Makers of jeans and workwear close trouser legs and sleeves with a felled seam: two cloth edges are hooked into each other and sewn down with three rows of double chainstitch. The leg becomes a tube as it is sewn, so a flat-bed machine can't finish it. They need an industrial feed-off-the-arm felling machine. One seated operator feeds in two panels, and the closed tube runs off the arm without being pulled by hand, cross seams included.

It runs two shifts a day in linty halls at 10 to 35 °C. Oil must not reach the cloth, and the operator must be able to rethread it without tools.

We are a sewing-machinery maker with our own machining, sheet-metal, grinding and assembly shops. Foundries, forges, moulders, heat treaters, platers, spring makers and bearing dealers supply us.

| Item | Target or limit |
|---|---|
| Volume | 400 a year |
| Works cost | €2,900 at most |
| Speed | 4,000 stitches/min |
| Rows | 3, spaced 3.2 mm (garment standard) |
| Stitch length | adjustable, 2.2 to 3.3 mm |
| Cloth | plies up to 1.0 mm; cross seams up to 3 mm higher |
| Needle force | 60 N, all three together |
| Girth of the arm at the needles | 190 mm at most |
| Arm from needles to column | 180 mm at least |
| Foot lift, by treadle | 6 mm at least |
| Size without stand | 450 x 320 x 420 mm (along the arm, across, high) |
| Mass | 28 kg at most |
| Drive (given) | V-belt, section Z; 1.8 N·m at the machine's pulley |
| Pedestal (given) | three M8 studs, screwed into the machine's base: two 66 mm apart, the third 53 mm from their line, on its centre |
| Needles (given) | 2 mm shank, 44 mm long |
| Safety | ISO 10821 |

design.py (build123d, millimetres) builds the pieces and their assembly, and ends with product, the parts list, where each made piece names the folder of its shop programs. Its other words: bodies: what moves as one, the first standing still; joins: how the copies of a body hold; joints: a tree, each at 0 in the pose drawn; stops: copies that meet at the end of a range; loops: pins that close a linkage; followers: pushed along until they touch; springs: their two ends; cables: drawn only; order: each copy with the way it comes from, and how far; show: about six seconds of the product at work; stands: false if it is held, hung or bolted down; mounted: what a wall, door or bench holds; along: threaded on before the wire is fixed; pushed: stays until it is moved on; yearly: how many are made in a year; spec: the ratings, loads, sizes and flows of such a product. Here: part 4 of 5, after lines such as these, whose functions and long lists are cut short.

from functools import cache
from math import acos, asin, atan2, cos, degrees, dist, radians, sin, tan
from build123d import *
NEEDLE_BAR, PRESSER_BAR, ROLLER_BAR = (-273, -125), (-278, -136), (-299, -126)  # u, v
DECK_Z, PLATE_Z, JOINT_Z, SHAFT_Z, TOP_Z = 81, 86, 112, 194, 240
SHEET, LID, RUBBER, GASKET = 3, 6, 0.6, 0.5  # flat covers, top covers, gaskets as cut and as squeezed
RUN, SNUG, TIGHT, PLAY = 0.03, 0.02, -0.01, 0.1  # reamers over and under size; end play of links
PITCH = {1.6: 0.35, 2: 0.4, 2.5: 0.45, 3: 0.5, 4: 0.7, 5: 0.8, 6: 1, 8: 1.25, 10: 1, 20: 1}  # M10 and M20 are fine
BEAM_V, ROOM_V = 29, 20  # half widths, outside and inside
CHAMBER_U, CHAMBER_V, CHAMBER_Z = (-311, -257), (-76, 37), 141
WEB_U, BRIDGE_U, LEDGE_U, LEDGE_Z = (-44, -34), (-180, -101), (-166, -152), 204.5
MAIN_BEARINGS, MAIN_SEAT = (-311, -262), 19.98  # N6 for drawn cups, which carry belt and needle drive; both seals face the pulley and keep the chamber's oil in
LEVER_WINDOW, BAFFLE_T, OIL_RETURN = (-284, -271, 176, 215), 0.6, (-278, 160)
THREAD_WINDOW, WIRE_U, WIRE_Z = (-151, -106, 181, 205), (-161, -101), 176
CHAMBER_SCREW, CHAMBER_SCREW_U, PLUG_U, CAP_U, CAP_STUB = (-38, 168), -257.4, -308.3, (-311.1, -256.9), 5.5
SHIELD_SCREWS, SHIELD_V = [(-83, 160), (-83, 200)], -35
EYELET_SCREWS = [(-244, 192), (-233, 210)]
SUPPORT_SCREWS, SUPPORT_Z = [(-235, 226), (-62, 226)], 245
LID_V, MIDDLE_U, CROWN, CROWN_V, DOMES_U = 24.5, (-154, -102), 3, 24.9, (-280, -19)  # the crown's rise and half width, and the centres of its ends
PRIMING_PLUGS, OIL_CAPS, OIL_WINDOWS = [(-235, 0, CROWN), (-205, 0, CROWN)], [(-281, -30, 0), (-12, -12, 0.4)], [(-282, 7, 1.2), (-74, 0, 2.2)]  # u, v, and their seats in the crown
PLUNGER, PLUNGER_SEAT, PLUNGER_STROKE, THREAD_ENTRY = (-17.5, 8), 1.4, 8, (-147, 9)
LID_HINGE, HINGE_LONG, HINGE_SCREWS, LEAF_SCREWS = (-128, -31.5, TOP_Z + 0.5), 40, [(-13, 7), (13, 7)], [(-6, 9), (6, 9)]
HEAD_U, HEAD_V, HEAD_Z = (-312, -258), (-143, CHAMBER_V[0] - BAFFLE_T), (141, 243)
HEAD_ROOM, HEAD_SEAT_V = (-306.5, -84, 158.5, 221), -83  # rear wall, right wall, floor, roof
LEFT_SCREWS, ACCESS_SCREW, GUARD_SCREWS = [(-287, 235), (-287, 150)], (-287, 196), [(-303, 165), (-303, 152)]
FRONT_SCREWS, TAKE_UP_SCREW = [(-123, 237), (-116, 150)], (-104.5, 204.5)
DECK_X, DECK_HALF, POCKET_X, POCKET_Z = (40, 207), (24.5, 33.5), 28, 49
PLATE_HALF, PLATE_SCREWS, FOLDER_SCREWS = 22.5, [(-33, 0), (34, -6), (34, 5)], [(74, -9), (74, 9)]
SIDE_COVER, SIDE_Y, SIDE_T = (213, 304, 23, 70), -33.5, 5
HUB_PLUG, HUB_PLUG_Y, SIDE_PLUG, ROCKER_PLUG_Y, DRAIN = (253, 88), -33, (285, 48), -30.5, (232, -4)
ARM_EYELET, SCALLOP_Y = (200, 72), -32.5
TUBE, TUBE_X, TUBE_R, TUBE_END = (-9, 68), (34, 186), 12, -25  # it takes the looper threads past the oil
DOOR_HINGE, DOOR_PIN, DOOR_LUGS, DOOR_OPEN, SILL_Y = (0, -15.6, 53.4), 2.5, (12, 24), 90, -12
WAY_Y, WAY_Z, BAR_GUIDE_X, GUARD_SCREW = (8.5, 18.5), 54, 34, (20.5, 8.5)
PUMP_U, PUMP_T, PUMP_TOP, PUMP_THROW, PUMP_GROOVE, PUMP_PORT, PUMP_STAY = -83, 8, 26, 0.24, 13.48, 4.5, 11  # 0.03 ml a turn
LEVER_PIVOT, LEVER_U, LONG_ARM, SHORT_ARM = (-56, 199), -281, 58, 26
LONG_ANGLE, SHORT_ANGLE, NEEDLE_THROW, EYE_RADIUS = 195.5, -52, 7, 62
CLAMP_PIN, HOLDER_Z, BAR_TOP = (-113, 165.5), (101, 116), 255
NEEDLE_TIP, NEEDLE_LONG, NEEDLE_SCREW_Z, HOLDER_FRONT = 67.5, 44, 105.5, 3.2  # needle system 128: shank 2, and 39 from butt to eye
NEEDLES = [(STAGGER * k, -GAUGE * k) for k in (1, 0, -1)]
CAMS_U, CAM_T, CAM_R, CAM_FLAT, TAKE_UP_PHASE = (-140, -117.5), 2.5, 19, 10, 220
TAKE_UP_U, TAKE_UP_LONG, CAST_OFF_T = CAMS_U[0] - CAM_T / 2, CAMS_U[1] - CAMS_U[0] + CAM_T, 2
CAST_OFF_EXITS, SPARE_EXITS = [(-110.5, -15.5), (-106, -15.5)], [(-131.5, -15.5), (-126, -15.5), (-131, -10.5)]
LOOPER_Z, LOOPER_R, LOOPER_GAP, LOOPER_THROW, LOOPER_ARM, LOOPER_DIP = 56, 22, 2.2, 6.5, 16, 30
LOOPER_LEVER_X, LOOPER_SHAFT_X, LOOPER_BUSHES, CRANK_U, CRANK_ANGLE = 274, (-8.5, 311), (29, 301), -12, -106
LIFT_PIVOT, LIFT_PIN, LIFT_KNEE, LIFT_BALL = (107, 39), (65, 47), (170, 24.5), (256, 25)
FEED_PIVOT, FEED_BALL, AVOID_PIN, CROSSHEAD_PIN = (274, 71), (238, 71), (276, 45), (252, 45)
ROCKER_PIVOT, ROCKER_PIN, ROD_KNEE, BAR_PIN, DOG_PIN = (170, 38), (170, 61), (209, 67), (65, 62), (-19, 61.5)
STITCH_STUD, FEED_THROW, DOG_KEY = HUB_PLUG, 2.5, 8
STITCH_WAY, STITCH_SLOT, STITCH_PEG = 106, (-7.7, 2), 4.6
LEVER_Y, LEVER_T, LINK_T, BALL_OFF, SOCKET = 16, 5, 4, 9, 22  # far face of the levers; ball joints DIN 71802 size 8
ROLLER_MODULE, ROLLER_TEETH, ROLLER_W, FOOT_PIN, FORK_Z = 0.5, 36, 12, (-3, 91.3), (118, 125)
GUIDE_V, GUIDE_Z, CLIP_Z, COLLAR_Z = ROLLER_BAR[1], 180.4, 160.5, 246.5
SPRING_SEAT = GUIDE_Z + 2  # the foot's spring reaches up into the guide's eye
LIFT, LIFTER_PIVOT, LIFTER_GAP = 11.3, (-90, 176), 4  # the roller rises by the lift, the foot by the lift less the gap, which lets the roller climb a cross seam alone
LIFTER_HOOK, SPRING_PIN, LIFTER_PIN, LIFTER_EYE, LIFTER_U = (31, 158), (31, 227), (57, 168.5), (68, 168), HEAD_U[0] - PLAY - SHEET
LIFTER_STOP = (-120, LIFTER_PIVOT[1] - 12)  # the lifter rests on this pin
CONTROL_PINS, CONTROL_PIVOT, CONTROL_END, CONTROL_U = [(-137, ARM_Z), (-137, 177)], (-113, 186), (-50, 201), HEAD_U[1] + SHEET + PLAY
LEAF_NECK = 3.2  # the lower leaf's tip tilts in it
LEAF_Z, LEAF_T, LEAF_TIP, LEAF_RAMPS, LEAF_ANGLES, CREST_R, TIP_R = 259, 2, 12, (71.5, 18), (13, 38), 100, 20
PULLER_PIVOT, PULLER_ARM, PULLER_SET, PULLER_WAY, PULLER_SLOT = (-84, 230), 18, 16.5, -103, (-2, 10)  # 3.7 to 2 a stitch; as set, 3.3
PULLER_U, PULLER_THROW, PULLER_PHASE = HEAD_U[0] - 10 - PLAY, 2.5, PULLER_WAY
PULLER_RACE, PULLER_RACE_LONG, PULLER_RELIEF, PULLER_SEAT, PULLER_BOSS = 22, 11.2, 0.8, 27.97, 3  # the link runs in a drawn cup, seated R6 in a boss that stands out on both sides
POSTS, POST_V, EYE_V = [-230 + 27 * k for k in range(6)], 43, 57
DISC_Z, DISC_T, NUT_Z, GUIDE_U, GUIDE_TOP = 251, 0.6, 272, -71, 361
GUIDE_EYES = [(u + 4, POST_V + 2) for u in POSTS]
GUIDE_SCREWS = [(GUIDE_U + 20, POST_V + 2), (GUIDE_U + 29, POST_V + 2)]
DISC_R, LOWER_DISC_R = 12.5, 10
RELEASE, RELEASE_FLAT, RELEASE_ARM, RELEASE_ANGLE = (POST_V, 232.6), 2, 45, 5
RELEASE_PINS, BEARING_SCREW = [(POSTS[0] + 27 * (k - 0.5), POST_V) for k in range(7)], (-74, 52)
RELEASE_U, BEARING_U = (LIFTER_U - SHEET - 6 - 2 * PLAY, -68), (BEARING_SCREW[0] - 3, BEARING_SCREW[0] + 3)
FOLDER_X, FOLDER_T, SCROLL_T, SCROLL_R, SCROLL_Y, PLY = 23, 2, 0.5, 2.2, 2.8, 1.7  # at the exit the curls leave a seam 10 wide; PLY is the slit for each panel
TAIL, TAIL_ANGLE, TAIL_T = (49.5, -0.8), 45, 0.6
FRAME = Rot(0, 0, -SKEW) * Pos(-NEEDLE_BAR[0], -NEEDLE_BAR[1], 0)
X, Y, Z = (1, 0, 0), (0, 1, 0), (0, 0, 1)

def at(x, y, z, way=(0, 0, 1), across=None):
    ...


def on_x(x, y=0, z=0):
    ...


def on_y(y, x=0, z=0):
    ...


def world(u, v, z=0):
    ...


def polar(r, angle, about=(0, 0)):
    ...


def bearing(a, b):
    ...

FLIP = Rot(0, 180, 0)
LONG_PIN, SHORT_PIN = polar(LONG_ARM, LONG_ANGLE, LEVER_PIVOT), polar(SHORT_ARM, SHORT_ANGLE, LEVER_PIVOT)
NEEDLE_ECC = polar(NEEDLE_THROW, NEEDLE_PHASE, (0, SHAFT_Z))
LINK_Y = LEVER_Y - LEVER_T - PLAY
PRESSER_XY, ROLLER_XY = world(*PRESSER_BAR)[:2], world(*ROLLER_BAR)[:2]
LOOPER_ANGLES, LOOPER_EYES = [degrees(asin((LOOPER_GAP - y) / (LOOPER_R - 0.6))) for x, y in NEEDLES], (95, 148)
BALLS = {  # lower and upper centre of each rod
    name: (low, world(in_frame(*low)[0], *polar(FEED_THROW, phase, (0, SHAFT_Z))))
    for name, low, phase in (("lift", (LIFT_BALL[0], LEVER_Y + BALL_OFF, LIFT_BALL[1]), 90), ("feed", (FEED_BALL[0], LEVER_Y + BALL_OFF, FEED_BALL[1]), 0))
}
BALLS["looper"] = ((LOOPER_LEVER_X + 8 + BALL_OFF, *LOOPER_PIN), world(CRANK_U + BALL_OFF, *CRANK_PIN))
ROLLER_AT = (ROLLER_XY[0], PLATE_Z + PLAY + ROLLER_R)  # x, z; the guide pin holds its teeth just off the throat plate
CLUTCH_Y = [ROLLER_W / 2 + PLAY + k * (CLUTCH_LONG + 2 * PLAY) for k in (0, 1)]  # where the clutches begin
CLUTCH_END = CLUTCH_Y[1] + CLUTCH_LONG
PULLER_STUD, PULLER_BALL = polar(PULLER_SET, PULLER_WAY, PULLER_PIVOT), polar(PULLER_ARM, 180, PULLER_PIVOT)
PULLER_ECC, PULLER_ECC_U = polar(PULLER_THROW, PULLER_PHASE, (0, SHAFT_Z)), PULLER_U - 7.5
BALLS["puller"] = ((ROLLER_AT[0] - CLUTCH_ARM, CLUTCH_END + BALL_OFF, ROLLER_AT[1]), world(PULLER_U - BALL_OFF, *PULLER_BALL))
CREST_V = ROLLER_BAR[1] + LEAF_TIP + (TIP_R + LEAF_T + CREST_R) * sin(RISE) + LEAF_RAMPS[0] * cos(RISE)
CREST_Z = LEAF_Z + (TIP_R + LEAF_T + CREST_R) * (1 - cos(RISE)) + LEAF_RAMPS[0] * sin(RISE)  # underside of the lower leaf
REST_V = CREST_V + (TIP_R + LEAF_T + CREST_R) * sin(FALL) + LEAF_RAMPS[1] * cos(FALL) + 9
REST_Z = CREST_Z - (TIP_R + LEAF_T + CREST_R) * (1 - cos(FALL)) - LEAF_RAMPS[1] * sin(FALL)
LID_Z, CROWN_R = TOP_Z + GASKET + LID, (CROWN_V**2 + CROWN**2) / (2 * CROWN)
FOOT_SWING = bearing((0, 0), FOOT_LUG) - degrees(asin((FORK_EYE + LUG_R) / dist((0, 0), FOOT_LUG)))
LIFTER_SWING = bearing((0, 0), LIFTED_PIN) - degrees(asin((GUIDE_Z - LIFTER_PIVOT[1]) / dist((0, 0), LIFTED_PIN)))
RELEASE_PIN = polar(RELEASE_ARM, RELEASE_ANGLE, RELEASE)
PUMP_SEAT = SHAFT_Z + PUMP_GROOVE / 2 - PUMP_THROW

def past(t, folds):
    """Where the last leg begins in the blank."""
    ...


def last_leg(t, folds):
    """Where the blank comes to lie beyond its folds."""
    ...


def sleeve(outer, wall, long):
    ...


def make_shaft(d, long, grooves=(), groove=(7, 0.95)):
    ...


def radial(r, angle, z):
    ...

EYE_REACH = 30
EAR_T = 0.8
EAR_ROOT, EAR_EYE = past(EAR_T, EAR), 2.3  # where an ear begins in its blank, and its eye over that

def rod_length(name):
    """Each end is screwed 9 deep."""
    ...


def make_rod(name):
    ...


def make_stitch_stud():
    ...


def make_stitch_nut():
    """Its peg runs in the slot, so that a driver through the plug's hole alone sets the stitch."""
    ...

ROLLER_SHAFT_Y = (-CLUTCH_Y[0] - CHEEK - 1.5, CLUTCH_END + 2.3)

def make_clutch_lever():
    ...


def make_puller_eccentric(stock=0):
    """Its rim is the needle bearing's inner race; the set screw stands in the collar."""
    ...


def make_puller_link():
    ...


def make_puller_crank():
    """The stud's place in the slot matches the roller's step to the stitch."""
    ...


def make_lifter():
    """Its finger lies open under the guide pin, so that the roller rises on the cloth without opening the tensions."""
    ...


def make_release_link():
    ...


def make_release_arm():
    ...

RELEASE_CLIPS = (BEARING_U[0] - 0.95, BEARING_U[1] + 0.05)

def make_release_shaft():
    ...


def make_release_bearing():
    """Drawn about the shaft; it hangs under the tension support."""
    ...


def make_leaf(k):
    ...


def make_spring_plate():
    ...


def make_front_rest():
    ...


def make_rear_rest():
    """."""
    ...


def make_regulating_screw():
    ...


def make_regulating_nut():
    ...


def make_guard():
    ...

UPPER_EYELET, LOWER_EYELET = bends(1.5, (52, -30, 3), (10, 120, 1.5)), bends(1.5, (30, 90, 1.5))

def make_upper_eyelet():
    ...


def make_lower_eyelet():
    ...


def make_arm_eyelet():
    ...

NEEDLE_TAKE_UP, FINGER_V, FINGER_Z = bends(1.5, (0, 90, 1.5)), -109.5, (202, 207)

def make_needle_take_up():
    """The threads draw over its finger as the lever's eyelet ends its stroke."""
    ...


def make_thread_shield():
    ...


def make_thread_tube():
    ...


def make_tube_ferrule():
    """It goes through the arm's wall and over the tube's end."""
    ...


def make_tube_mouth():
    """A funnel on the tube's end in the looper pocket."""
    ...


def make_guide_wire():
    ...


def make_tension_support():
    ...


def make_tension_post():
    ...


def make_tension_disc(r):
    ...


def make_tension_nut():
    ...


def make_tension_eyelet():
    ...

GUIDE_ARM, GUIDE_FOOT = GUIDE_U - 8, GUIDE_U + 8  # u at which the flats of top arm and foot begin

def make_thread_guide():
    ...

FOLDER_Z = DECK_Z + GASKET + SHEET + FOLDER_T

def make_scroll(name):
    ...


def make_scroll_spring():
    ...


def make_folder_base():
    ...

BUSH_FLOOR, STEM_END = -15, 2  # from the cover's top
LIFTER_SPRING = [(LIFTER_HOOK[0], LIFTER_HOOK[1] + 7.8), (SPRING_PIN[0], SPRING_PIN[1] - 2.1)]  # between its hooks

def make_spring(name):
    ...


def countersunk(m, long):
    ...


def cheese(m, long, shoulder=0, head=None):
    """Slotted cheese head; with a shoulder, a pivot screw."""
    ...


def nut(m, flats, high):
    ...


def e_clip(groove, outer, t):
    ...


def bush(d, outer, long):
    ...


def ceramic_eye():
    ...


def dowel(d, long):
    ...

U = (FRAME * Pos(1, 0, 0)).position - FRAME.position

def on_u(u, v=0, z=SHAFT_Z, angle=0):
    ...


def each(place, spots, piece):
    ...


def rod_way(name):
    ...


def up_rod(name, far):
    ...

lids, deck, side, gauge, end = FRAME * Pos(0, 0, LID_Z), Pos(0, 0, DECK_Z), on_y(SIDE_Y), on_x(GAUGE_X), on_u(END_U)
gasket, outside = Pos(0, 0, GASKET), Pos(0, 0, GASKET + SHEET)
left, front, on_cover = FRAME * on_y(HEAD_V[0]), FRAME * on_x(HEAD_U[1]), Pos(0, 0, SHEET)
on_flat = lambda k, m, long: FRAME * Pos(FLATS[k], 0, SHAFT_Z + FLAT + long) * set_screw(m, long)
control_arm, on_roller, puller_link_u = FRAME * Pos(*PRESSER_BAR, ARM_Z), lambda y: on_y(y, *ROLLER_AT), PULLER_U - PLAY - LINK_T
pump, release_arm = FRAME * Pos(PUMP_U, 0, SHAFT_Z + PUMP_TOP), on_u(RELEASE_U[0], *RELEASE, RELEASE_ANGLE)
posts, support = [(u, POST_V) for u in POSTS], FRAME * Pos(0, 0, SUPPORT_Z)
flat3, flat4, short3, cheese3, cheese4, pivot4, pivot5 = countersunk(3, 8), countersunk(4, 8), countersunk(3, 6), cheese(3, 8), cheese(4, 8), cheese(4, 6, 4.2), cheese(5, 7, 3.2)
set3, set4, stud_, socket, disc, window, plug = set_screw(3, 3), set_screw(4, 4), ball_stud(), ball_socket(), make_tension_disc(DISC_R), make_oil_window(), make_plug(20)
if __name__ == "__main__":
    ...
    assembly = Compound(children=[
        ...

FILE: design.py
        on_roller(ROLLER_SHAFT_Y[1] - 1.5) * Rot(0, 0, -90) * e_clip(5, 11, 0.7),  # Small clip-3
        on_roller(CLUTCH_END) * make_clutch_lever(),  # Clutch lever-1
        up_rod("puller", SOCKET - 9) * make_rod("puller"),  # Puller rod-1
        *[up_rod("puller", far) * nut(5, 8, 2.5) for far in (SOCKET, dist(*BALLS["puller"]) - SOCKET - 2.5)],  # Lock nut

        on_u(PULLER_U, *PULLER_PIVOT) * make_puller_crank(),  # Puller crank-1
        on_u(PULLER_U, *PULLER_PIVOT) * bush(8, 12, 10),  # Crank bush-1
        on_u(PULLER_U - PLAY, *PULLER_PIVOT) * FLIP * cheese(6, 9, 10.2),  # Crank screw-1
        on_u(puller_link_u - PLAY, *PULLER_STUD) * FLIP * make_stitch_stud(),  # Stitch stud-2
        on_u(PULLER_U + LEVER_T + 3.5, *PULLER_STUD, PULLER_WAY) * Rot(180, 0, 0) * make_stitch_nut(),  # Stitch nut-2
        on_u(puller_link_u, *PULLER_STUD, bearing(PULLER_STUD, PULLER_ECC)) * make_puller_link(),  # Puller link-1
        on_u(puller_link_u - PULLER_BOSS, *PULLER_ECC) * sleeve(28, 2.98, 10),  # Puller bearing-1
        on_u(PULLER_ECC_U, angle=PULLER_PHASE) * make_puller_eccentric(),  # Puller eccentric-1
        on_flat(6, 4, 4),  # Set screw-7
        on_u(LIFTER_U, *LIFTER_PIVOT) * make_lifter(),  # Lifter-1
        on_u(LIFTER_U - PLAY, *LIFTER_PIVOT) * FLIP * pivot5,  # Large pivot screw-3
        on_u(LIFTER_U - 1, *LIFTER_STOP) * dowel(4, 10),  # Lifter stop-1
        on_u(LIFTER_U - 1, *SPRING_PIN) * make_shaft(4, 12, [1.8], (2.4, 1.4)),  # Spring pin-1
        on_u(LIFTER_U + SHEET / 2, *LIFTER_SPRING[0], bearing(*LIFTER_SPRING)) * Rot(0, 90, 0) * make_spring("lifter"),  # Lifter spring-1
        on_u(LIFTER_U - SHEET - PLAY, *LIFTER_PIN, bearing(LIFTER_PIN, RELEASE_PIN)) * make_release_link(),  # Release link-1
        on_u(LIFTER_U - SHEET - 2 * PLAY, *LIFTER_PIN) * FLIP * pivot5,  # Large pivot screw-4
        on_u(LIFTER_U, *RELEASE_PIN) * pivot5,  # Large pivot screw-5
        release_arm * make_release_arm(),  # Release arm-1
        release_arm * radial(7.4, 90 - RELEASE_ANGLE, 3) * set4,  # Set screw-8
        on_u(RELEASE_U[0], *RELEASE) * make_release_shaft(),  # Release shaft-1
        on_u(BEARING_U[0], *RELEASE) * make_release_bearing(),  # Release bearing-1
        support * Pos(*BEARING_SCREW) * cheese4,  # Bearing screw-1
        *[on_u(u, *RELEASE, 180) * e_clip(7, 14, 0.9) for u in RELEASE_CLIPS],  # Lever clip
        *each(FRAME * Pos(0, 0, RELEASE[1] + RELEASE_FLAT), RELEASE_PINS, dowel(5, 18)),  # Release pin
        FRAME * Pos(*ROLLER_BAR, LEAF_Z) * make_leaf(0),  # Lower leaf spring-1
        FRAME * Pos(*ROLLER_BAR, LEAF_Z + LEAF_T) * make_leaf(1),  # Upper leaf spring-1
        FRAME * Pos(ROLLER_BAR[0], CREST_V, CREST_Z - CREST_R) * Rot(10, 0, 0) * Pos(0, 0, CREST_R + 2 * LEAF_T) * make_spring_plate(),  # Spring plate-1
        FRAME * Pos(*ROLLER_BAR, LEAF_Z + LEAF_NECK) * make_front_rest(),  # Front rest-1
        FRAME * Pos(ROLLER_BAR[0], REST_V, TOP_Z) * make_rear_rest(),  # Rear rest-1
        lids * Pos(ROLLER_BAR[0], CREST_V) * make_regulating_screw(),  # Regulating screw-1
        FRAME * Pos(ROLLER_BAR[0], CREST_V, CREST_Z + 3 * LEAF_T) * make_regulating_nut(),  # Regulating nut-1
        left * on_cover * make_guard(),  # Guard-1
        *each(left * on_cover * Pos(0, 0, 2.5), GUARD_SCREWS, cheese(3, 6, head=(8, 1.8))),  # Guard screw

        FRAME * at(0, BEAM_V, SUPPORT_SCREWS[0][1], Y, (-1, 0, 0)) * make_tension_support(),  # Tension support-1
        *[FRAME * at(u, BEAM_V + 4, z, Y) * cheese(5, 12) for u, z in SUPPORT_SCREWS],  # Support screw
        *each(support, posts, make_tension_eyelet()),  # Tension eyelet
        *each(FRAME * Pos(0, 0, DISC_Z), posts, make_tension_post()),  # Tension post
        *[FRAME * Pos(*post, DISC_Z + DISC_T) * FLIP * make_tension_disc(LOWER_DISC_R) for post in posts],  # Lower disc
        *each(FRAME * Pos(0, 0, DISC_Z + DISC_T), posts, disc),  # Tension disc
        *each(FRAME * Pos(0, 0, DISC_Z + 2 * DISC_T), posts[:3], make_spring("needle")),  # Needle tension spring
        *each(FRAME * Pos(0, 0, DISC_Z + 2 * DISC_T), posts[3:], make_spring("looper")),  # Looper tension spring
        *each(FRAME * Pos(0, 0, NUT_Z), posts, make_tension_nut()),  # Tension nut
        support * Pos(GUIDE_FOOT, POST_V + 2) * Rot(0, 0, 90) * make_thread_guide(),  # Thread guide-1
        *each(support * Pos(0, 0, 4), GUIDE_SCREWS, cheese4),  # Guide screw
        *each(FRAME, [(u, EYE_V, SUPPORT_Z + 44) for u in POSTS] + [(*eye, GUIDE_TOP) for eye in GUIDE_EYES], ceramic_eye()),  # Thread eye
        FRAME * on_y(-BEAM_V, *EYELET_SCREWS[0]) * make_upper_eyelet(),  # Upper eyelet-1
        FRAME * on_y(-BEAM_V - 1.5, *EYELET_SCREWS[0]) * make_lower_eyelet(),  # Lower eyelet-1
        *[FRAME * on_y(-BEAM_V - t, *spot) * cheese4 for t, spot in zip((3, 1.5), EYELET_SCREWS)],  # Eyelet screw
        front * on_cover * Pos(FINGER_V, 0) * Rot(0, 0, 90) * make_needle_take_up(),  # Needle take-up-1
        front * on_cover * Pos(*TAKE_UP_SCREW, 1.5) * cheese(3, 5),  # Short screw-2
        FRAME * Pos(WIRE_U[0], 4 - BEAM_V, WIRE_Z) * make_guide_wire(),  # Guide wire-1

        FRAME * at(SHIELD_SCREWS[0][0], SHIELD_V, SHIELD_SCREWS[0][1], (0, -1, 0), (-1, 0, 0)) * make_thread_shield(),  # Thread shield-1
        *each(FRAME * on_y(SHIELD_V - 2), SHIELD_SCREWS, cheese(5, 8)),  # Shield screw
        on_y(SCALLOP_Y, *ARM_EYELET) * Rot(0, 0, 90) * make_arm_eyelet(),  # Arm eyelet-1
        on_y(SCALLOP_Y - 1, *ARM_EYELET) * cheese(3, 6),  # Arm eyelet screw-1
        Pos(TUBE_X[0], *TUBE) * make_thread_tube(),  # Thread tube-1
        at(TUBE_X[1], SCALLOP_Y, TUBE[1], Y) * make_tube_ferrule(),  # Tube ferrule-1
        on_x(POCKET_X, *TUBE) * FLIP * make_tube_mouth(),  # Tube mouth-1
        deck * outside * make_folder_base(),  # Folder base-1
        on_y(SCROLL_Y, FOLDER_X, FOLDER_Z) * make_scroll("lower"),  # Lower scroll-1
        at(FOLDER_X, -SCROLL_Y, FOLDER_Z + SCROLL_T + PLY, Y, (-1, 0, 0)) * make_scroll("upper"),  # Upper scroll-1
        Pos(*TAIL, FOLDER_Z + 2 * SCROLL_T + PLY) * Rot(0, 0, -TAIL_ANGLE) * make_scroll_spring(),  # Scroll spring-1
        *each(Pos(0, 0, FOLDER_Z), FOLDER_SCREWS, countersunk(3, 5)),  # Folder screw
    ])


def made(material, finish, *names):
    return {name: {"folder": name.lower().replace(" ", "_").replace("-", "_"), "material": material, "finish": finish} for name in names}


def thread(m, start, end, male=False):
    return {"male": male, "d": m, "pitch": PITCH[m], "from": start, "to": end}


def screws(standard, m, long, *names, start=0):
    bought = {"bought": standard, "material": "steel", "finish": "steel", "threads": [thread(m, (0, 0, -start), (0, 0, -long), True)]}
    return dict.fromkeys(names, bought)


def cheese_heads(m, long, *names):
    return screws(f"ISO1207 slotted cheese head screw M{m}x{long}", m, long, *names)


def flat_heads(m, long, *names):
    return screws(f"DIN963 slotted countersunk screw M{m}x{long}", m, long, *names, start=m / 2)


def pivots(m, shoulder, name):
    return screws(f"DIN923 slotted shoulder screw M{m}x{int(shoulder)}", m, shoulder + {4: 6, 5: 7, 6: 9}[m], name, start=shoulder)


def n(name, *numbers):
    return [f"{name}-{k}" for k in numbers]


def first(name, count):
    return n(name, *range(1, count + 1))


def ones(*names):
    return [f"{name}-1" for name in names]


def put(copies, way, travel):
    return {"put": copies, "from": tuple(way), "travel": travel}


def led(copies, *moves):
    return {"put": copies, "path": [tuple(move) for move in moves]}


def group(name, *steps):
    return {"group": name, "steps": [{"put": [steps[0]]}, *steps[1:]]}


def rod_ends(name, k):
    return put([f"Lock nut-{k + 3}"], -rod_way(name), 20), put([f"Lock nut-{k}"], rod_way(name), 20)


def hinge(name, on, place, axis, **more):
    return {"name": name, "type": "hinge", "on": on, "moves": name, "at": place, "axis": tuple(axis), **more}


def slide(name, on, place, axis, **more):
    return {**hinge(name, on, place, axis, **more), "type": "slide"}


def pin(a, b, place, axis):
    return {"between": [a, b], "at": place, "axis": tuple(axis)}


def in_arm(spot, y=LINK_Y):
    return spot[0], y, spot[1]


def strand(*eyes, d=0.7, finish="#23262e plastic"):
    """A sewing thread, wick or hose, straight from eye to eye; an eye is (body, point)."""
    through = []
    for (a, start), (b, stop) in zip(eyes, eyes[1:]):
        way = (Vector(stop) - Vector(start)).normalized()
        through += [[a, tuple(Vector(start) + way * 0.5), tuple(way)], [b, tuple(Vector(stop) - way * 0.5), tuple(way)]]
    return {"d": d, "finish": finish, "through": through}


def on_frame(*points):
    return [("frame", world(*point)) for point in points]


def tension_eyes(k):
    u, eye = POSTS[k], GUIDE_EYES[k]
    return on_frame((eye[0] + 10, eye[1], GUIDE_TOP + 35), (*eye, GUIDE_TOP + 2), (u, EYE_V, SUPPORT_Z + 44), (u, EYE_V + 9, SUPPORT_Z + 17),
                    (u + 1, POST_V + 12, DISC_Z + DISC_T), (u + 3, POST_V, DISC_Z + DISC_T), (u - 1, POST_V - 12, DISC_Z + DISC_T))


def needle_thread(k):
    (u, z), (x, y), step = EYELET_SCREWS[0], NEEDLES[k], 3.2 * k
    eye = on_y(-BEAM_V, u, z) * last_leg(1.5, UPPER_EYELET) * Pos(0, past(1.5, UPPER_EYELET) + 10.4 - step)
    return strand(*tension_eyes(k), *on_frame(tuple(eye.position), (u, step - 43.9, z + 32)),
                  ("controller lever", world(CONTROL_U + 16.4 - step, CONTROL_END[0], CONTROL_END[1] + 18.3)),
                  ("frame", world(LEVER_U + 11 + EYE_REACH - 3.5 * k, FINGER_V - 2.2, FINGER_Z[1] + 0.4)),
                  ("needle lever", world(LEVER_U + 11 + EYE_REACH - 3.5 * k, LEVER_PIVOT[0] - EYE_RADIUS, LEVER_PIVOT[1])),
                  *[("needle bar", point) for point in ((x / 2 + 15, y / 2 - 5, HOLDER_Z[0] - 1), (x + 1.5, y, HOLDER_Z[0] - 5), (x + 0.8, y, NEEDLE_TIP + 4.5))])


def looper_thread(k):
    (u, v), (x, y), top, exit_ = THREAD_ENTRY, NEEDLES[k], LEDGE_Z + CAST_OFF_T, CAST_OFF_EXITS[k // 2]
    eye, side = top + 2 * EAR_T + EAR_EYE, 0.6 * (k - 1)
    plate_eyes = [(u, v + 3.2 * k, LID_Z + CROWN + 1), (CAMS_U[0] - 6, side, eye), *[(cam + way, side, SHAFT_Z + CAM_R + 0.4) for cam, way in zip(CAMS_U, (-1, 1))], (CAMS_U[1] + 6, side, eye),
                  (*exit_, top + 0.5), (*exit_, LEDGE_Z - 0.5)]
    in_arm_ = [(ARM_EYELET[0] - 6, SCALLOP_Y - 1.5, PLATE_Z), (ARM_EYELET[0] - 6, SCALLOP_Y - 4.8, ARM_EYELET[1] + 3.5 * k - 3.5), (TUBE_X[1], SCALLOP_Y, TUBE[1]),
               *[(*polar(TUBE_R, a, (TUBE_X[1] - TUBE_R, TUBE[0] - TUBE_R)), TUBE[1]) for a in (0, 45, 90)], (POCKET_X - 1, TUBE[0], TUBE[1] + k - 1)]
    return strand(*tension_eyes(3 + k), *on_frame(*plate_eyes, (2 * k - 118, -BEAM_V - 1, THREAD_WINDOW[2] + 1), (3 * k - 120, -BEAM_V - 2, WIRE_Z - 2), (3 * k - 110, -BEAM_V - 6, 148)),
                  *[("frame", point) for point in in_arm_], *[("looper shaft", (x + 1, *polar(LOOPER_R - 1.2, LOOPER_ANGLES[k] + a, (0, LOOPER_Z)))) for a in LOOPER_EYES[::-1]])


def suction_hose():
    """From the arm's sump, between the feed rods, and over in a bow to the pump's inlet."""
    top = SHAFT_Z + PUMP_TOP
    run = [((-61, 6, 10), Z), ((-61, 6, JOINT_Z - 20), Z), ((-59, -7, 142), (-0.1, -0.45, 0.9)), ((-75, -17, 186), Z), ((-67, -17, top + 2), Z),
           ((-75, -10.8, top + 12), (-0.8, 0.6, 0)), ((PUMP_U, -PUMP_PORT, top + 2), BELOW), ((PUMP_U, -PUMP_PORT, top - 4), BELOW)]
    return {"d": 3, "finish": "white plastic", "through": [["frame", world(*spot), tuple(U * a + V * b + Vector(0, 0, c))] for spot, (a, b, c) in run]}


def wicks():
    """Wool, tied to the joints that it oils from the arm's sump. One siphons the head's floor back into the crank chamber, and two lead from the priming plugs to the middle bearing."""
    far, near, floor = LEVER_Y + 2, LEVER_Y - LEVER_T - 2, HEAD_ROOM[2] + 1
    runs = [[(185, 20, 14), (ROCKER_PIVOT[0] + 9, 20, ROCKER_PIVOT[1]), (ROCKER_PIN[0] + 9, far, ROCKER_PIN[1]), (ROCKER_PIN[0] + 4, far, ROCKER_PIN[1] + 8), (ROCKER_PIN[0], far - 4, ROCKER_PIN[1] + 8)],
            [(160, near, 18), (LIFT_PIVOT[0], near - 1, LIFT_PIVOT[1] - 6), (LIFT_PIN[0] + 8, near, LIFT_PIN[1] - 3), (BAR_PIN[0] + 8, near, BAR_PIN[1])],
            [(150, far, 21), (LIFT_PIVOT[0] + 10, far, LIFT_PIVOT[1] + 3), (LIFT_PIN[0], far - 0.5, WAY_Z + 1), (BAR_GUIDE_X + 8, far - 4, WAY_Z + 1.2), (BAR_GUIDE_X - 4, far - 4, WAY_Z + 1.2)],
            [(284, far, 10), (AVOID_PIN[0] + 9, far, AVOID_PIN[1]), (FEED_PIVOT[0] + 6, far + 1, FEED_PIVOT[1] - 3)],
            [(CROSSHEAD_PIN[0], -8, 10), (CROSSHEAD_PIN[0], -8, LOOPER_Z + 7), (CROSSHEAD_PIN[0], 0, LOOPER_Z + 8)],
            [world(*spot) for spot in ((-260.5, -138, floor), (-260.5, -92, floor), (OIL_RETURN[0], -88, floor), (OIL_RETURN[0], -65, floor), (OIL_RETURN[0], -62, CHAMBER_Z + 9))],
            *[[world(u, 0, TOP_Z + 2), world(u - 4, v, SHAFT_Z + 25), world(MAIN_BEARINGS[1] + 15, v, SHAFT_Z + 8)] for (u, _, _), v in zip(PRIMING_PLUGS, (-2, 2))]]
    return [strand(*[("frame", point) for point in run], d=2, finish="white felt") for run in runs]


V, PAINT, BLACK, BRIGHT, NICKEL = Vector(Z).cross(U), "#8f979c paint", "blackened steel", "steel", "nickel"
NEAR, LEFT, BELOW = (0, -1, 0), (-1, 0, 0), (0, 0, -1)
in_arm_slant = lambda angle: (0, *polar(1, angle))
MOTOR_TORQUE = 1800  # N mm at the pulley
SETTINGS = {"main": 0, "stitch length": 0, "puller feed": 0, "lifter": 0}  # one is worked, and the others stay as they are set
others = lambda name: {key: 0 for key in SETTINGS if key != name}
TENSION_SPRINGS = first("Needle tension spring", 3) + first("Looper tension spring", 3)

PIECES = {
    **made("cast iron", PAINT, "Frame", "Arm", "Head", "Handwheel"),
    **made("aluminium 6061-T6", PAINT, "Rear cover", "Middle cover", "Front cover", "Gauge cover"),
    **made("steel DC01", PAINT, "End cover", "Side cover", "Left cover", "Head cover", "Looper door"),
    **made("rubber NBR", "black rubber", "Rear gasket", "Front gasket", "End gasket", "Side gasket", "Gauge gasket", "Arm gasket"),
    **made("hardened shaft steel", BRIGHT, "Main shaft", "Lever shaft", "Looper shaft", "Lift shaft", "Rocker shaft", "Feed shaft", "Needle bar", "Presser bar", "Roller bar", "Release shaft"),
    **made("alloy steel 42CrMo4", BRIGHT, "Feed eccentric", "Looper crank", "Roller", "Stitch stud", "Link pin"),
    **made("bearing steel 100Cr6", BRIGHT, "Needle eccentric", "Puller eccentric", "Roller shaft"),
    **made("alloy steel 42CrMo4", NICKEL, "Needle holder", "Plunger"),
    **made("phosphor bronze", "bronze", "Needle rod", "Strap", "Crosshead", "Needle link", "Lift link", "Avoid link", "Bar guide", "Pump body", "Puller link", "Lever bush"),
    **made("steel C45", BLACK, "Needle lever", "Bar clamp", "Lift lever", "Feed lever", "Feed rod", "Rocker", "Feed bar", "Stitch nut",
           "Looper lever", "Roller guide", "Controller arm", "Lifter", "Lift rod", "Feed drive rod", "Looper rod", "Front rest", "Release link", "Release arm", "Release bearing",
           "Looper holder", "Roller frame", "Clutch lever", "Puller crank", "Puller rod", "Stop collar", "Roller collar"),
    **made("steel C45", BRIGHT, "Needle guard", "Chain cutter"),
    **made("steel C45", NICKEL, "Presser fork", "Controller link", "Controller lever", "Arm cover", "Lever eyelet", "Controller eyelet", "Tension eyelet"),
    **made("structural steel S355", NICKEL, "Thread shield", "Thread guide"),
    **made("tool steel O1", BRIGHT, "Looper", "Feed dog", "Throat plate", "Presser foot"),
    **made("free-cutting steel 11SMnPb30", NICKEL, "Looper take-up", "Large plug", "Small plug", "Shaft cap", "Oil cap", "Tube ferrule", "Tube mouth", "Plunger bush", "Tension post", "Tension nut",
           "Regulating screw", "Regulating nut"),
    **made("free-cutting steel 11SMnPb30", BLACK, "Collar", "Rear rest"),
    **made("free-cutting steel 11SMnPb30", PAINT, "Nose plug", "Small nose plug"),
    **made("steel DC01", NICKEL, "Cast-off plate", "Cast-off eyelet", "Cast-off finger", "Retainer", "Upper eyelet", "Lower eyelet", "Arm eyelet", "Needle take-up", "Guard", "Tension support", "Tension disc", "Lower disc"),
    **made("stainless steel 304", "stainless steel", "Guide wire", "Thread tube", "Baffle", "Folder base", "Lower scroll", "Upper scroll"),
    **made("stainless spring steel 301", "stainless steel", "Scroll spring"),
    **made("brass C260", "brass", "Oil tube"),
    **made("acrylic", "clear", "Oil window"),
    **made("spring steel", BLACK, "Lower leaf spring", "Upper leaf spring", "Spring plate"),
    **made("spring steel", BRIGHT, "Presser spring", "Lifter spring", "Pump spring", "Plunger spring", "Needle tension spring", "Looper tension spring"),
    **screws("DIN922 slotted screw with dog point M3x2.5x3.5", 3, 2.5, "Foot screw"), **cheese_heads(2, 3, "Needle screw"), **cheese_heads(3, 4, "Cast-off eyelet screw"), **cheese_heads(3, 5, "Short screw"),
    **cheese_heads(3, 6, "Cast-off screw", "Lever eyelet screw", "Arm eyelet screw", "Cutter screw"), **cheese_heads(3, 8, "Top screw", "Needle guard screw", "Collar screw", "Roller frame screw"),
    **cheese_heads(4, 4, "Access screw"), **cheese_heads(4, 16, "Pump screw"), **screws("DIN920 slotted screw with small head M4x4", 4, 4, "Pump plug"),
    **cheese_heads(4, 8, "Dog screw", "Guide screw", "Eyelet screw", "Bearing screw"), **cheese_heads(5, 8, "Shield screw"), **cheese_heads(5, 12, "Support screw"),
    **screws("DIN85 slotted pan head screw M5x10", 5, 10, "Link screw"), **screws("DIN921 slotted screw with large head M3x6", 3, 6, "Guard screw"),
    **flat_heads(1.6, 4, "Looper screw"), **flat_heads(3, 5, "Hinge screw", "Folder screw"), **flat_heads(3, 6, "Middle cover screw"), **flat_heads(3, 8, "End screw", "Arm cover screw", "Plate screw"),
    **flat_heads(3, 10, "Plate end screw", "Side screw", "Gauge screw"), **flat_heads(4, 8, "Priming plug", "Head cover screw"),
    **pivots(4, 4.2, "Pivot screw"), **pivots(4, 9.3, "Rocker screw"), **pivots(6, 10.2, "Crank screw"), **pivots(5, 3.2, "Large pivot screw"), **pivots(6, 6.2, "Needle rod screw"),
    **{name: {"bought": size} for name, size in {
        "Arm bolt": "ISO4762 M8x20", "Head bolt": "ISO4762 M6x16", "Arm dowel": "ISO2338 6x16", "Head dowel": "ISO2338 5x12", "Guide pin": "ISO2338 4x24",
        "Main set screw": "ISO4026 M5x8", "Short set screw": "ISO4026 M5x6", "Eccentric set screw": "ISO4026 M4x6", "Set screw": "ISO4026 M4x4",
        "Small set screw": "ISO4026 M3x3", "Door pin": "ISO2338 2.5x24", "Lock nut": "ISO4035 M5", "Dog pin": "ISO2338 4x8", "Wave washer": "DIN137 M2", "Door washer": "DIN137 M2.5",
        "Chamber screw": "ISO10642 M5x8", "Pump plunger": "ISO2338 3x8", "Release pin": "ISO2338 5x18", "Lifter stop": "ISO2338 4x10"}.items()},
    "Spring pin": {"bought": "DIN1469 grooved pin with neck 4x12", "material": "steel", "finish": BRIGHT},
    "Lever clip": {"bought": "DIN6799 7", "flexible": True},
    "Small clip": {"bought": "DIN6799 5", "flexible": True},
    "Link clip": {"bought": "DIN6799 4", "flexible": True},
    **{name: {"bought": f"sintered bronze bush {size}, ISO 2795", "material": "sintered bronze", "finish": "bronze"}
       for name, size in (("Main bush", "14x20x12"), ("Looper bush", "8x12x12"), ("Bar bush", "6x10x16"), ("Short bar bush", "6x10x10"), ("Roller bush", "8x12x20"),
                          ("Cheek bush", "6x10x4"), ("Crank bush", "8x12x10"))},
    "Roller clutch": {"bought": "one-way roller clutch with bearings HFL0615, 6x10x15, 1.7 Nm", "material": "steel", "finish": BRIGHT},
    "Needle bearing": {"bought": "drawn cup needle bearing HK3012, 30x37x12", "material": "steel", "finish": BRIGHT},
    "Main bearing": {"bought": "drawn cup needle bearing with one seal HK1414-RS, 14x20x14", "material": "steel", "finish": BRIGHT},
    "Puller bearing": {"bought": "drawn cup needle bearing with oil hole HK2210, 22x28x10", "material": "steel", "finish": BRIGHT},
    "Ball stud": {"bought": "ball joint DIN 71802 size 8, M5", "material": "steel", "finish": BRIGHT, "threads": [thread(5, (0, 0, BALL_OFF), (0, 0, BALL_OFF + LEVER_T), True)]},
    "Ball socket": {"bought": "ball joint DIN 71802 size 8, M5", "material": "steel", "finish": BRIGHT, "threads": [thread(5, (SOCKET, 0, 0), (SOCKET - 11, 0, 0))]},
    "Fixed leaf": {"bought": "friction hinge 40 x 26", "material": "stainless steel", "finish": "stainless steel"},
    "Moving leaf": {"bought": "friction hinge 40 x 26", "material": "stainless steel", "finish": "stainless steel", "threads": [thread(3, (*spot, 2), (*spot, 0.5)) for spot in LEAF_SCREWS]},
    "Needle": {"bought": "sewing machine needle, system 128 GLS, size 110", "material": "steel", "finish": "chrome"},
    "Thread eye": {"bought": "ceramic thread eyelet 4 x 3", "material": "ceramic", "finish": "white plastic"},
}

# Threads between made pieces
for name, threads in {
    "Frame": [thread(20, (PLUG_U, *SHORT_PIN), (PLUG_U + 5, *SHORT_PIN)), thread(5, (ROLLER_BAR[0], REST_V, TOP_Z), (ROLLER_BAR[0], REST_V, TOP_Z - 8))],
    "Arm": [thread(20, in_arm(HUB_PLUG, HUB_PLUG_Y), in_arm(HUB_PLUG, HUB_PLUG_Y + 5)), thread(10, in_arm(ROCKER_PIN, ROCKER_PLUG_Y), in_arm(ROCKER_PIN, ROCKER_PLUG_Y + 5)),
            thread(10, (*DRAIN, 2.5), (*DRAIN, 7))],
    "Side cover": [thread(20, (*SIDE_PLUG, SIDE_T), (*SIDE_PLUG, 0))],
    "Rear cover": [thread(10, (*OIL_CAPS[0][:2], LID), (*OIL_CAPS[0][:2], 0)), thread(6, (ROLLER_BAR[0], CREST_V, LID), (ROLLER_BAR[0], CREST_V, 0))],
    "Front cover": [thread(10, (*OIL_CAPS[1][:2], LID + OIL_CAPS[1][2]), (*OIL_CAPS[1][:2], 0))],
    "Tension support": [thread(5, (-u, SUPPORT_Z - SUPPORT_SCREWS[0][1], POST_V - BEAM_V), (-u, SUPPORT_Z - SUPPORT_SCREWS[0][1] - 4, POST_V - BEAM_V)) for u in POSTS],
    "Strap": [thread(5, (30, 0, 0), (19, 0, 0))],
    **{name: [thread(m, (0, 0, a), (0, 0, b), male) for m, a, b, male in spans] for name, spans in {
        "Large plug": [(20, -1.5, -5, True)], "Small plug": [(10, -1.5, -5, True)], "Oil cap": [(10, -1.5, -LID, True)], "Rear rest": [(5, -1.2, -6.5, True)],
        "Regulating screw": [(6, -1.5, -LID, True), (6, 25, 47, True)], "Regulating nut": [(6, 0, 9, False)], "Tension post": [(5, -6, -11, True), (5, 12, 28.5, True)],
        "Tension nut": [(5, -3, 8, False)], "Needle holder": [(4, 5.9, 12, True)], "Needle bar": [(4, 5, 13, False)], "Roller bar": [(4, LEAF_Z + LEAF_NECK + 1.1, LEAF_Z + LEAF_NECK + 12, True)],
        "Front rest": [(4, 0, 4, False)], "Stitch stud": [(4, -6, -12.7, True)], "Stitch nut": [(4, 0, 3.5, False)],
        **{piece: [(5, 0, 16, True), (5, rod_length(rod) - 16, rod_length(rod), True)] for piece, rod in (("Lift rod", "lift"), ("Feed drive rod", "feed"), ("Looper rod", "looper"), ("Puller rod", "puller"))}}.items()},
}.items():
    PIECES[name]["threads"] = threads

product = {
    "name": "Feed-off-the-arm felling machine, three needles",
    "yearly": 400,
    "pieces": PIECES,
    "stands": False,
    "mounted": ["Frame-1"],
    "bodies": {
        "frame": ["Frame-1"],
        "main": ones("Main shaft", "Handwheel", "Needle eccentric", "Looper take-up", "Looper crank", "Puller eccentric", "Short set screw", "Set screw")
        + first("Main set screw", 2) + first("Feed eccentric", 2) + first("Eccentric set screw", 2) + ["Ball stud-4", "Set screw-7"],
        "needle lever": ones("Needle lever", "Lever shaft", "Lever eyelet", "Needle rod screw", "Pivot screw") + first("Lever eyelet screw", 2) + ["Set screw-2"],
        "needle rod": ones("Needle rod", "Needle bearing"),
        "needle link": ones("Needle link"),
        "needle bar": ones("Needle bar", "Bar clamp", "Needle holder") + first("Needle", 3) + first("Needle screw", 3) + ["Pivot screw-2", "Short set screw-2"],
        "lift rod": ones("Strap", "Lift rod", "Ball socket") + n("Lock nut", 1, 4),
        "feed drive rod": ["Strap-2", "Feed drive rod-1", "Lock nut-2", "Lock nut-5", "Ball socket-2"],
        "looper rod": ["Looper rod-1", "Lock nut-3", "Lock nut-6", "Ball socket-3", "Ball socket-4"],
        "lift lever": ["Lift lever-1", "Ball stud-1", "Link pin-1", "Link clip-1", "Lever bush-1"],
        "lift link": ones("Lift link"),
        "feed lever": ["Feed lever-1", "Ball stud-2", "Pivot screw-3", "Lever bush-2"],
        "stitch length": ones("Stitch stud", "Stitch nut"),
        "feed rod": ones("Feed rod"),
        "rocker": ones("Rocker", "Rocker screw") + ["Lever bush-3"],
        "feed bar": ones("Feed bar", "Feed dog", "Dog screw", "Dog pin") + ["Link pin-2", "Link clip-2"],
        "avoid link": ones("Avoid link"),
        "crosshead": ["Crosshead-1", "Pivot screw-4"],
        "looper shaft": ones("Looper shaft", "Looper lever") + first("Collar", 2) + n("Set screw", 3, 4, 5) + ["Ball stud-3"]
        + first("Looper", 3) + first("Looper holder", 3) + first("Looper screw", 3) + first("Small set screw", 3),
        "puller link": ones("Puller link", "Puller bearing"),
        "puller feed": ["Stitch stud-2", "Stitch nut-2"],
        "puller crank": ["Puller crank-1", "Crank bush-1", "Ball stud-6"],
        "puller rod": ["Puller rod-1", *n("Lock nut", 9, 10), *n("Ball socket", 5, 6)],
        "clutch lever": ["Clutch lever-1", "Roller clutch-2", "Ball stud-5"],
        "roller": ["Roller-1", "Roller shaft-1", "Set screw-6", "Small clip-3"],
        "roller bar": ones("Roller bar", "Roller guide", "Guide pin", "Roller frame", "Roller frame screw", "Cheek bush", "Roller clutch", "Roller collar", "Collar screw", "Front rest"),
        "presser bar": ones("Presser bar", "Presser fork", "Stop collar", "Controller arm", "Controller link", "Link screw")
        + first("Foot screw", 2) + first("Wave washer", 2) + n("Small set screw", 4, 5, 6) + ["Small clip-2", "Collar screw-2"],
        "foot": ones("Presser foot"),
        "controller lever": ones("Controller lever", "Controller eyelet", "Short screw", "Large pivot screw") + ["Lock nut-7"],
        "lifter": ["Lifter-1", "Large pivot screw-4"],
        "release link": ones("Release link"),
        "release shaft": ones("Release shaft", "Release arm") + n("Lever clip", 7, 8) + ["Large pivot screw-5", "Set screw-8"],
        **{f"release pin {k}": n("Release pin", k) for k in range(1, 8)},
        **{f"tension disc {k}": n("Tension disc", k) for k in range(1, 7)},
        "pump plunger": ones("Pump plunger"),
        "plunger": ones("Plunger", "Small clip"),
        "middle cover": ones("Middle cover", "Moving leaf") + first("Middle cover screw", 2),
        "door": ones("Looper door"),
        **{f"tension nut {k}": n("Tension nut", k) for k in range(1, 7)},
    },
    "joins": [
        *[[copy, seat, "press"] for seat, copies in {
            "Frame-1": first("Main bearing", 2) + ["Main bush-1"] + first("Head dowel", 2) + first("Shaft cap", 2) + ["Spring pin-1"],
            "Arm-1": first("Looper bush", 2) + first("Arm dowel", 2) + first("Door pin", 2) + ones("Lift shaft", "Rocker shaft", "Feed shaft"),
            "Head-1": first("Bar bush", 3) + first("Roller bush", 2) + ones("Short bar bush", "Lifter stop"),
            "Front cover-1": ["Plunger bush-1"], "Feed bar-1": ["Dog pin-1", "Link pin-2"], "Lift lever-1": ["Link pin-1", "Lever bush-1"], "Feed lever-1": ["Lever bush-2"],
            "Rocker-1": ["Lever bush-3"], "Needle rod-1": ["Needle bearing-1"], "Puller link-1": ["Puller bearing-1"], "Roller guide-1": ["Guide pin-1"],
            "Roller frame-1": ["Cheek bush-1", "Roller clutch-1"], "Clutch lever-1": ["Roller clutch-2"], "Puller crank-1": ["Crank bush-1"]}.items() for copy in copies],
        *[[f"Oil window-{k}", seat, "glue"] for k, seat in enumerate(ones("Rear cover", "Front cover", "Gauge cover", "Frame"), 1)],
        *[[f"Thread eye-{k}", f"Tension eyelet-{k}" if k < 7 else "Thread guide-1", "glue"] for k in range(1, 13)],
        ["Guide wire-1", "Frame-1", "glue"], ["Oil tube-1", "Pump body-1", "solder"],
        *[[copy, "Arm-1", "glue"] for copy in ones("Nose plug", "Small nose plug", "Thread tube", "Tube ferrule", "Tube mouth")], ["Tube ferrule-1", "Thread tube-1", "glue"],
        *[[f"Lever clip-{k + 1}", f"{shaft} shaft-1", "snap"] for k, shaft in enumerate(("Lift", "Lift", "Rocker", "Rocker", "Feed", "Feed", "Release", "Release"))],
        ["Small clip-1", "Plunger-1", "snap"], ["Small clip-2", "Presser bar-1", "snap"], ["Small clip-3", "Roller shaft-1", "snap"], *[[f"Link clip-{k}", f"Link pin-{k}", "snap"] for k in (1, 2)],
        ["Lower scroll-1", "Folder base-1", "solder"], ["Scroll spring-1", "Folder base-1", "solder"], ["Upper scroll-1", "Scroll spring-1", "solder"],
    ],
    "joints": [
        hinge("main", "frame", world(-150, 0, SHAFT_Z), U, after=others("main")),
        hinge("needle lever", "frame", world(LEVER_U, *LEVER_PIVOT), U),
        hinge("needle rod", "needle lever", world(LEVER_U - 3, *SHORT_PIN), U),
        hinge("needle link", "needle lever", world(LEVER_U + 8, *LONG_PIN), U),
        slide("needle bar", "frame", (0, 0, HEAD_Z[0]), Z, range=[-0.5, 32]),
        *[{**hinge(body, "main", BALLS[name][1], U), "type": "turn-slide", "range": [-1, 1]} for body, name in (("lift rod", "lift"), ("feed drive rod", "feed"))],
        {**hinge("looper rod", "main", BALLS["looper"][1], U), "type": "ball"},
        hinge("lift lever", "frame", in_arm(LIFT_PIVOT, LEVER_Y - 2), Y),
        hinge("lift link", "lift lever", in_arm(LIFT_PIN, LINK_Y - 2), Y),
        hinge("feed lever", "frame", in_arm(FEED_PIVOT, LEVER_Y - 2), Y),
        slide("stitch length", "feed lever", in_arm(STITCH_STUD, LEVER_Y - 2), in_arm(polar(1, STITCH_WAY), 0), range=list(STITCH_SLOT), after=others("stitch length"), holds_by=["Stitch stud-1", "Feed lever-1"]),
        hinge("feed rod", "stitch length", in_arm(STITCH_STUD, LINK_Y - 2), Y),
        hinge("rocker", "frame", in_arm(ROCKER_PIVOT, LEVER_Y + 3), Y),
        hinge("feed bar", "rocker", in_arm(ROCKER_PIN, LEVER_Y - 2), Y),
        hinge("avoid link", "feed lever", in_arm(AVOID_PIN, LINK_Y - 2), Y),
        {**hinge("looper shaft", "frame", (LOOPER_BUSHES[0] + 6, 0, LOOPER_Z), X), "type": "turn-slide", "range": [-2, 2]},
        hinge("crosshead", "looper shaft", (CROSSHEAD_PIN[0], 0, LOOPER_Z), X),
        hinge("lifter", "frame", world(HEAD_U[0] - 1.5, *LIFTER_PIVOT), -U, range=[0, LIFTER_SWING], after=others("lifter")),  # by the foot, on a treadle
        hinge("release link", "lifter", world(LIFTER_U - 1.5, *LIFTER_PIN), U),
        hinge("release shaft", "frame", world(ROLLER_BAR[0], *RELEASE), U),
        *[slide(f"release pin {k}", "frame", world(*spot, SUPPORT_Z - 2), Z, range=[0, 4 - RELEASE_FLAT]) for k, spot in enumerate(RELEASE_PINS, 1)],
        *[slide(f"tension disc {k}", "frame", world(u, POST_V, DISC_Z + 1), Z, range=[0, 1.5]) for k, u in enumerate(POSTS, 1)],
        slide("pump plunger", "frame", world(PUMP_U, 0, PUMP_SEAT + 4), Z, range=[0, 2 * PUMP_THROW]),
        slide("roller bar", "frame", (*ROLLER_XY, HEAD_Z[0]), Z, range=[0, LIFT]),
        hinge("puller crank", "frame", world(PULLER_U + 5, *PULLER_PIVOT), U),
        slide("puller feed", "puller crank", world(PULLER_U + 2, *PULLER_STUD), V * cos(radians(PULLER_WAY)) + Vector(Z) * sin(radians(PULLER_WAY)), range=list(PULLER_SLOT),
              after=others("puller feed"), holds_by=["Stitch stud-2", "Puller crank-1"]),
        hinge("puller link", "puller feed", world(PULLER_U - 2, *PULLER_STUD), U),
        {**hinge("puller rod", "puller crank", BALLS["puller"][1], U), "type": "ball"},
        hinge("clutch lever", "roller bar", in_arm(ROLLER_AT, CLUTCH_Y[1]), Y),
        hinge("roller", "clutch lever", in_arm(ROLLER_AT, CLUTCH_Y[1] + 7), Y),  # the freewheel: locked while the lever drives, it overruns as the lever returns
        slide("presser bar", "roller bar", (*PRESSER_XY, GUIDE_Z), Z, range=[-LIFTER_GAP, 4]),
        hinge("foot", "presser bar", in_arm(FOOT_PIN, 0), Y, range=[-FOOT_SWING, FOOT_SWING], after={**SETTINGS, "lifter": 17}, holds_by=["Wave washer-1", "Presser foot-1"]),
        hinge("controller lever", "frame", world(CONTROL_U + 1.5, *CONTROL_PIVOT), U, range=[-21, 3]),
        slide("plunger", "frame", world(*PLUNGER, LID_Z), BELOW, range=[0, PLUNGER_STROKE]),
        hinge("middle cover", "frame", world(*LID_HINGE), U, range=[0, 180], holds_by=["Moving leaf-1", "Fixed leaf-1"]),
        hinge("door", "frame", DOOR_HINGE, LEFT, range=[0, DOOR_OPEN], holds_by=["Door washer-1", "Looper door-1"]),
        # From slack to the end of the post's thread; the spring presses the nut against its flanks
        *[{**hinge(f"tension nut {k}", "frame", world(u, POST_V, NUT_Z), BELOW, range=[-1350, 2700], holds_by=[f"Tension nut-{k}", f"Tension post-{k}"]), "type": "screw", "pitch": PITCH[5]}
          for k, u in enumerate(POSTS, 1)],
    ],
    "loops": [
        pin("needle rod", "main", world(LEVER_U - 3, *NEEDLE_ECC), U),
        pin("needle link", "needle bar", world(LEVER_U + 8, *CLAMP_PIN), U),
        *[{**pin(rod, lever_, BALLS[name][0], Y), "type": "ball"}
          for rod, lever_, name in (("lift rod", "lift lever", "lift"), ("feed drive rod", "feed lever", "feed"), ("looper rod", "looper shaft", "looper"), ("puller rod", "clutch lever", "puller"))],
        pin("puller link", "main", world(PULLER_U - 2, *PULLER_ECC), U),
        pin("lift link", "feed bar", in_arm(BAR_PIN, LINK_Y - 2), Y),
        pin("feed rod", "rocker", in_arm(ROCKER_PIN, LINK_Y - 2), Y),
        pin("avoid link", "crosshead", in_arm(CROSSHEAD_PIN, LINK_Y - 2), Y),
        {**pin("lifter", "roller bar", world(HEAD_U[0] - 1.5, GUIDE_V, GUIDE_Z), U), "type": "slot", "along": tuple(V)},  # the leaves hold the pin on the finger
        pin("release link", "release shaft", world(LIFTER_U - 1.5, *RELEASE_PIN), U),
    ],
    "followers": [
        {"joint": "presser bar", "between": ["Presser foot-1", "Feed dog-1", "Throat plate-1"], "toward": -1},
        {"joint": "pump plunger", "between": ["Pump plunger-1", "Main shaft-1"], "toward": -1},
        *[{"joint": f"release pin {k}", "between": [f"Release pin-{k}", "Release shaft-1"], "toward": -1} for k in range(1, 8)],
        *[{"joint": f"tension disc {k}", "between": [f"Tension disc-{k}", f"Release pin-{k}"], "toward": -1} for k in range(1, 7)],
        {"joint": "controller lever", "between": ["Large pivot screw-1", "Controller link-1"], "pushed": True},
    ],
    "stops": [
        *[{"joint": "foot", "at": way * FOOT_SWING, "between": ["Presser foot-1", "Presser fork-1"]} for way in (-1, 1)],
        {"joint": "stitch length", "at": STITCH_SLOT[0], "between": ["Stitch stud-1", "Feed lever-1"]},
        {"joint": "stitch length", "at": STITCH_SLOT[1], "between": ["Stitch nut-1", "Feed lever-1"]},
        *[{"joint": "puller feed", "at": end, "between": [copy, "Puller crank-1"]} for end, copy in zip(PULLER_SLOT, ("Stitch stud-2", "Stitch nut-2"))],
        {"joint": "lifter", "at": 0, "between": ["Lifter-1", "Lifter stop-1"]},
        {"joint": "lifter", "at": LIFTER_SWING, "between": ["Guide pin-1", "Head-1"]},
        {"joint": "presser bar", "at": -LIFTER_GAP, "between": ["Controller arm-1", "Roller guide-1"]},
        {"joint": "plunger", "at": 0, "between": ["Small clip-1", "Plunger bush-1"]},
        {"joint": "plunger", "at": PLUNGER_STROKE, "between": ["Plunger-1", "Looper crank-1"]},
        {"joint": "middle cover", "at": 0, "between": ["Middle cover-1", "Frame-1"]},
        {"joint": "door", "at": DOOR_OPEN, "between": ["Looper door-1", "Throat plate-1"]},
    ],
    "springs": [
        {"copy": "Presser spring-1", "from": ["presser bar", (*PRESSER_XY, CLIP_Z + 0.7)], "to": ["roller bar", (*PRESSER_XY, SPRING_SEAT)]},
        {"copy": "Lifter spring-1", "from": ["lifter", world(LIFTER_U + SHEET / 2, *LIFTER_SPRING[0])], "to": ["frame", world(LIFTER_U + SHEET / 2, *LIFTER_SPRING[1])]},
        {"copy": "Pump spring-1", "from": ["pump plunger", world(PUMP_U, 0, PUMP_SEAT + 8)], "to": ["frame", world(PUMP_U, 0, SHAFT_Z + PUMP_TOP - 4)]},
        {"copy": "Plunger spring-1", "from": ["frame", world(*PLUNGER, LID_Z + BUSH_FLOOR)], "to": ["plunger", world(*PLUNGER, LID_Z + STEM_END)]},
        # The upper leaf presses through the lower one, and the regulating nut, which sets both, is drawn as set
        *[{"copy": copy, "from": ["frame", world(ROLLER_BAR[0], REST_V, REST_Z + up)], "to": ["roller bar", world(ROLLER_BAR[0], ROLLER_BAR[1] + 9 * k, LEAF_Z + up)]}
          for k, (copy, up) in enumerate((("Lower leaf spring-1", 0), ("Upper leaf spring-1", LEAF_T)))],
        *[{"copy": copy, "from": [f"tension disc {k}", world(u, POST_V, DISC_Z + 2 * DISC_T)], "to": [f"tension nut {k}", world(u, POST_V, NUT_Z)]}
          for k, (u, copy) in enumerate(zip(POSTS, TENSION_SPRINGS), 1)],
    ],
    "cables": [make(k) for make in (needle_thread, looper_thread) for k in range(3)] + [suction_hose(), *wicks()],  # the sewing threads end at needles and loopers
    "order": [
        {"put": ["Arm-1"]},
        put(["Looper bush-1"], LEFT, 90), put(["Looper bush-2"], X, 20), put(first("Arm dowel", 2), Z, 15),
        group("lift lever", "Lift lever-1", put(["Link pin-1", "Lever bush-1"], NEAR, 10), put(["Ball stud-1", "Ball socket-1"], Y, 15)),
        led(["@lift lever"], (0, -20.5, 0), (40, 0, -1), (40, 0, 0), (100, 3, 0), (60, 0, -12), (30, 0, 0)),
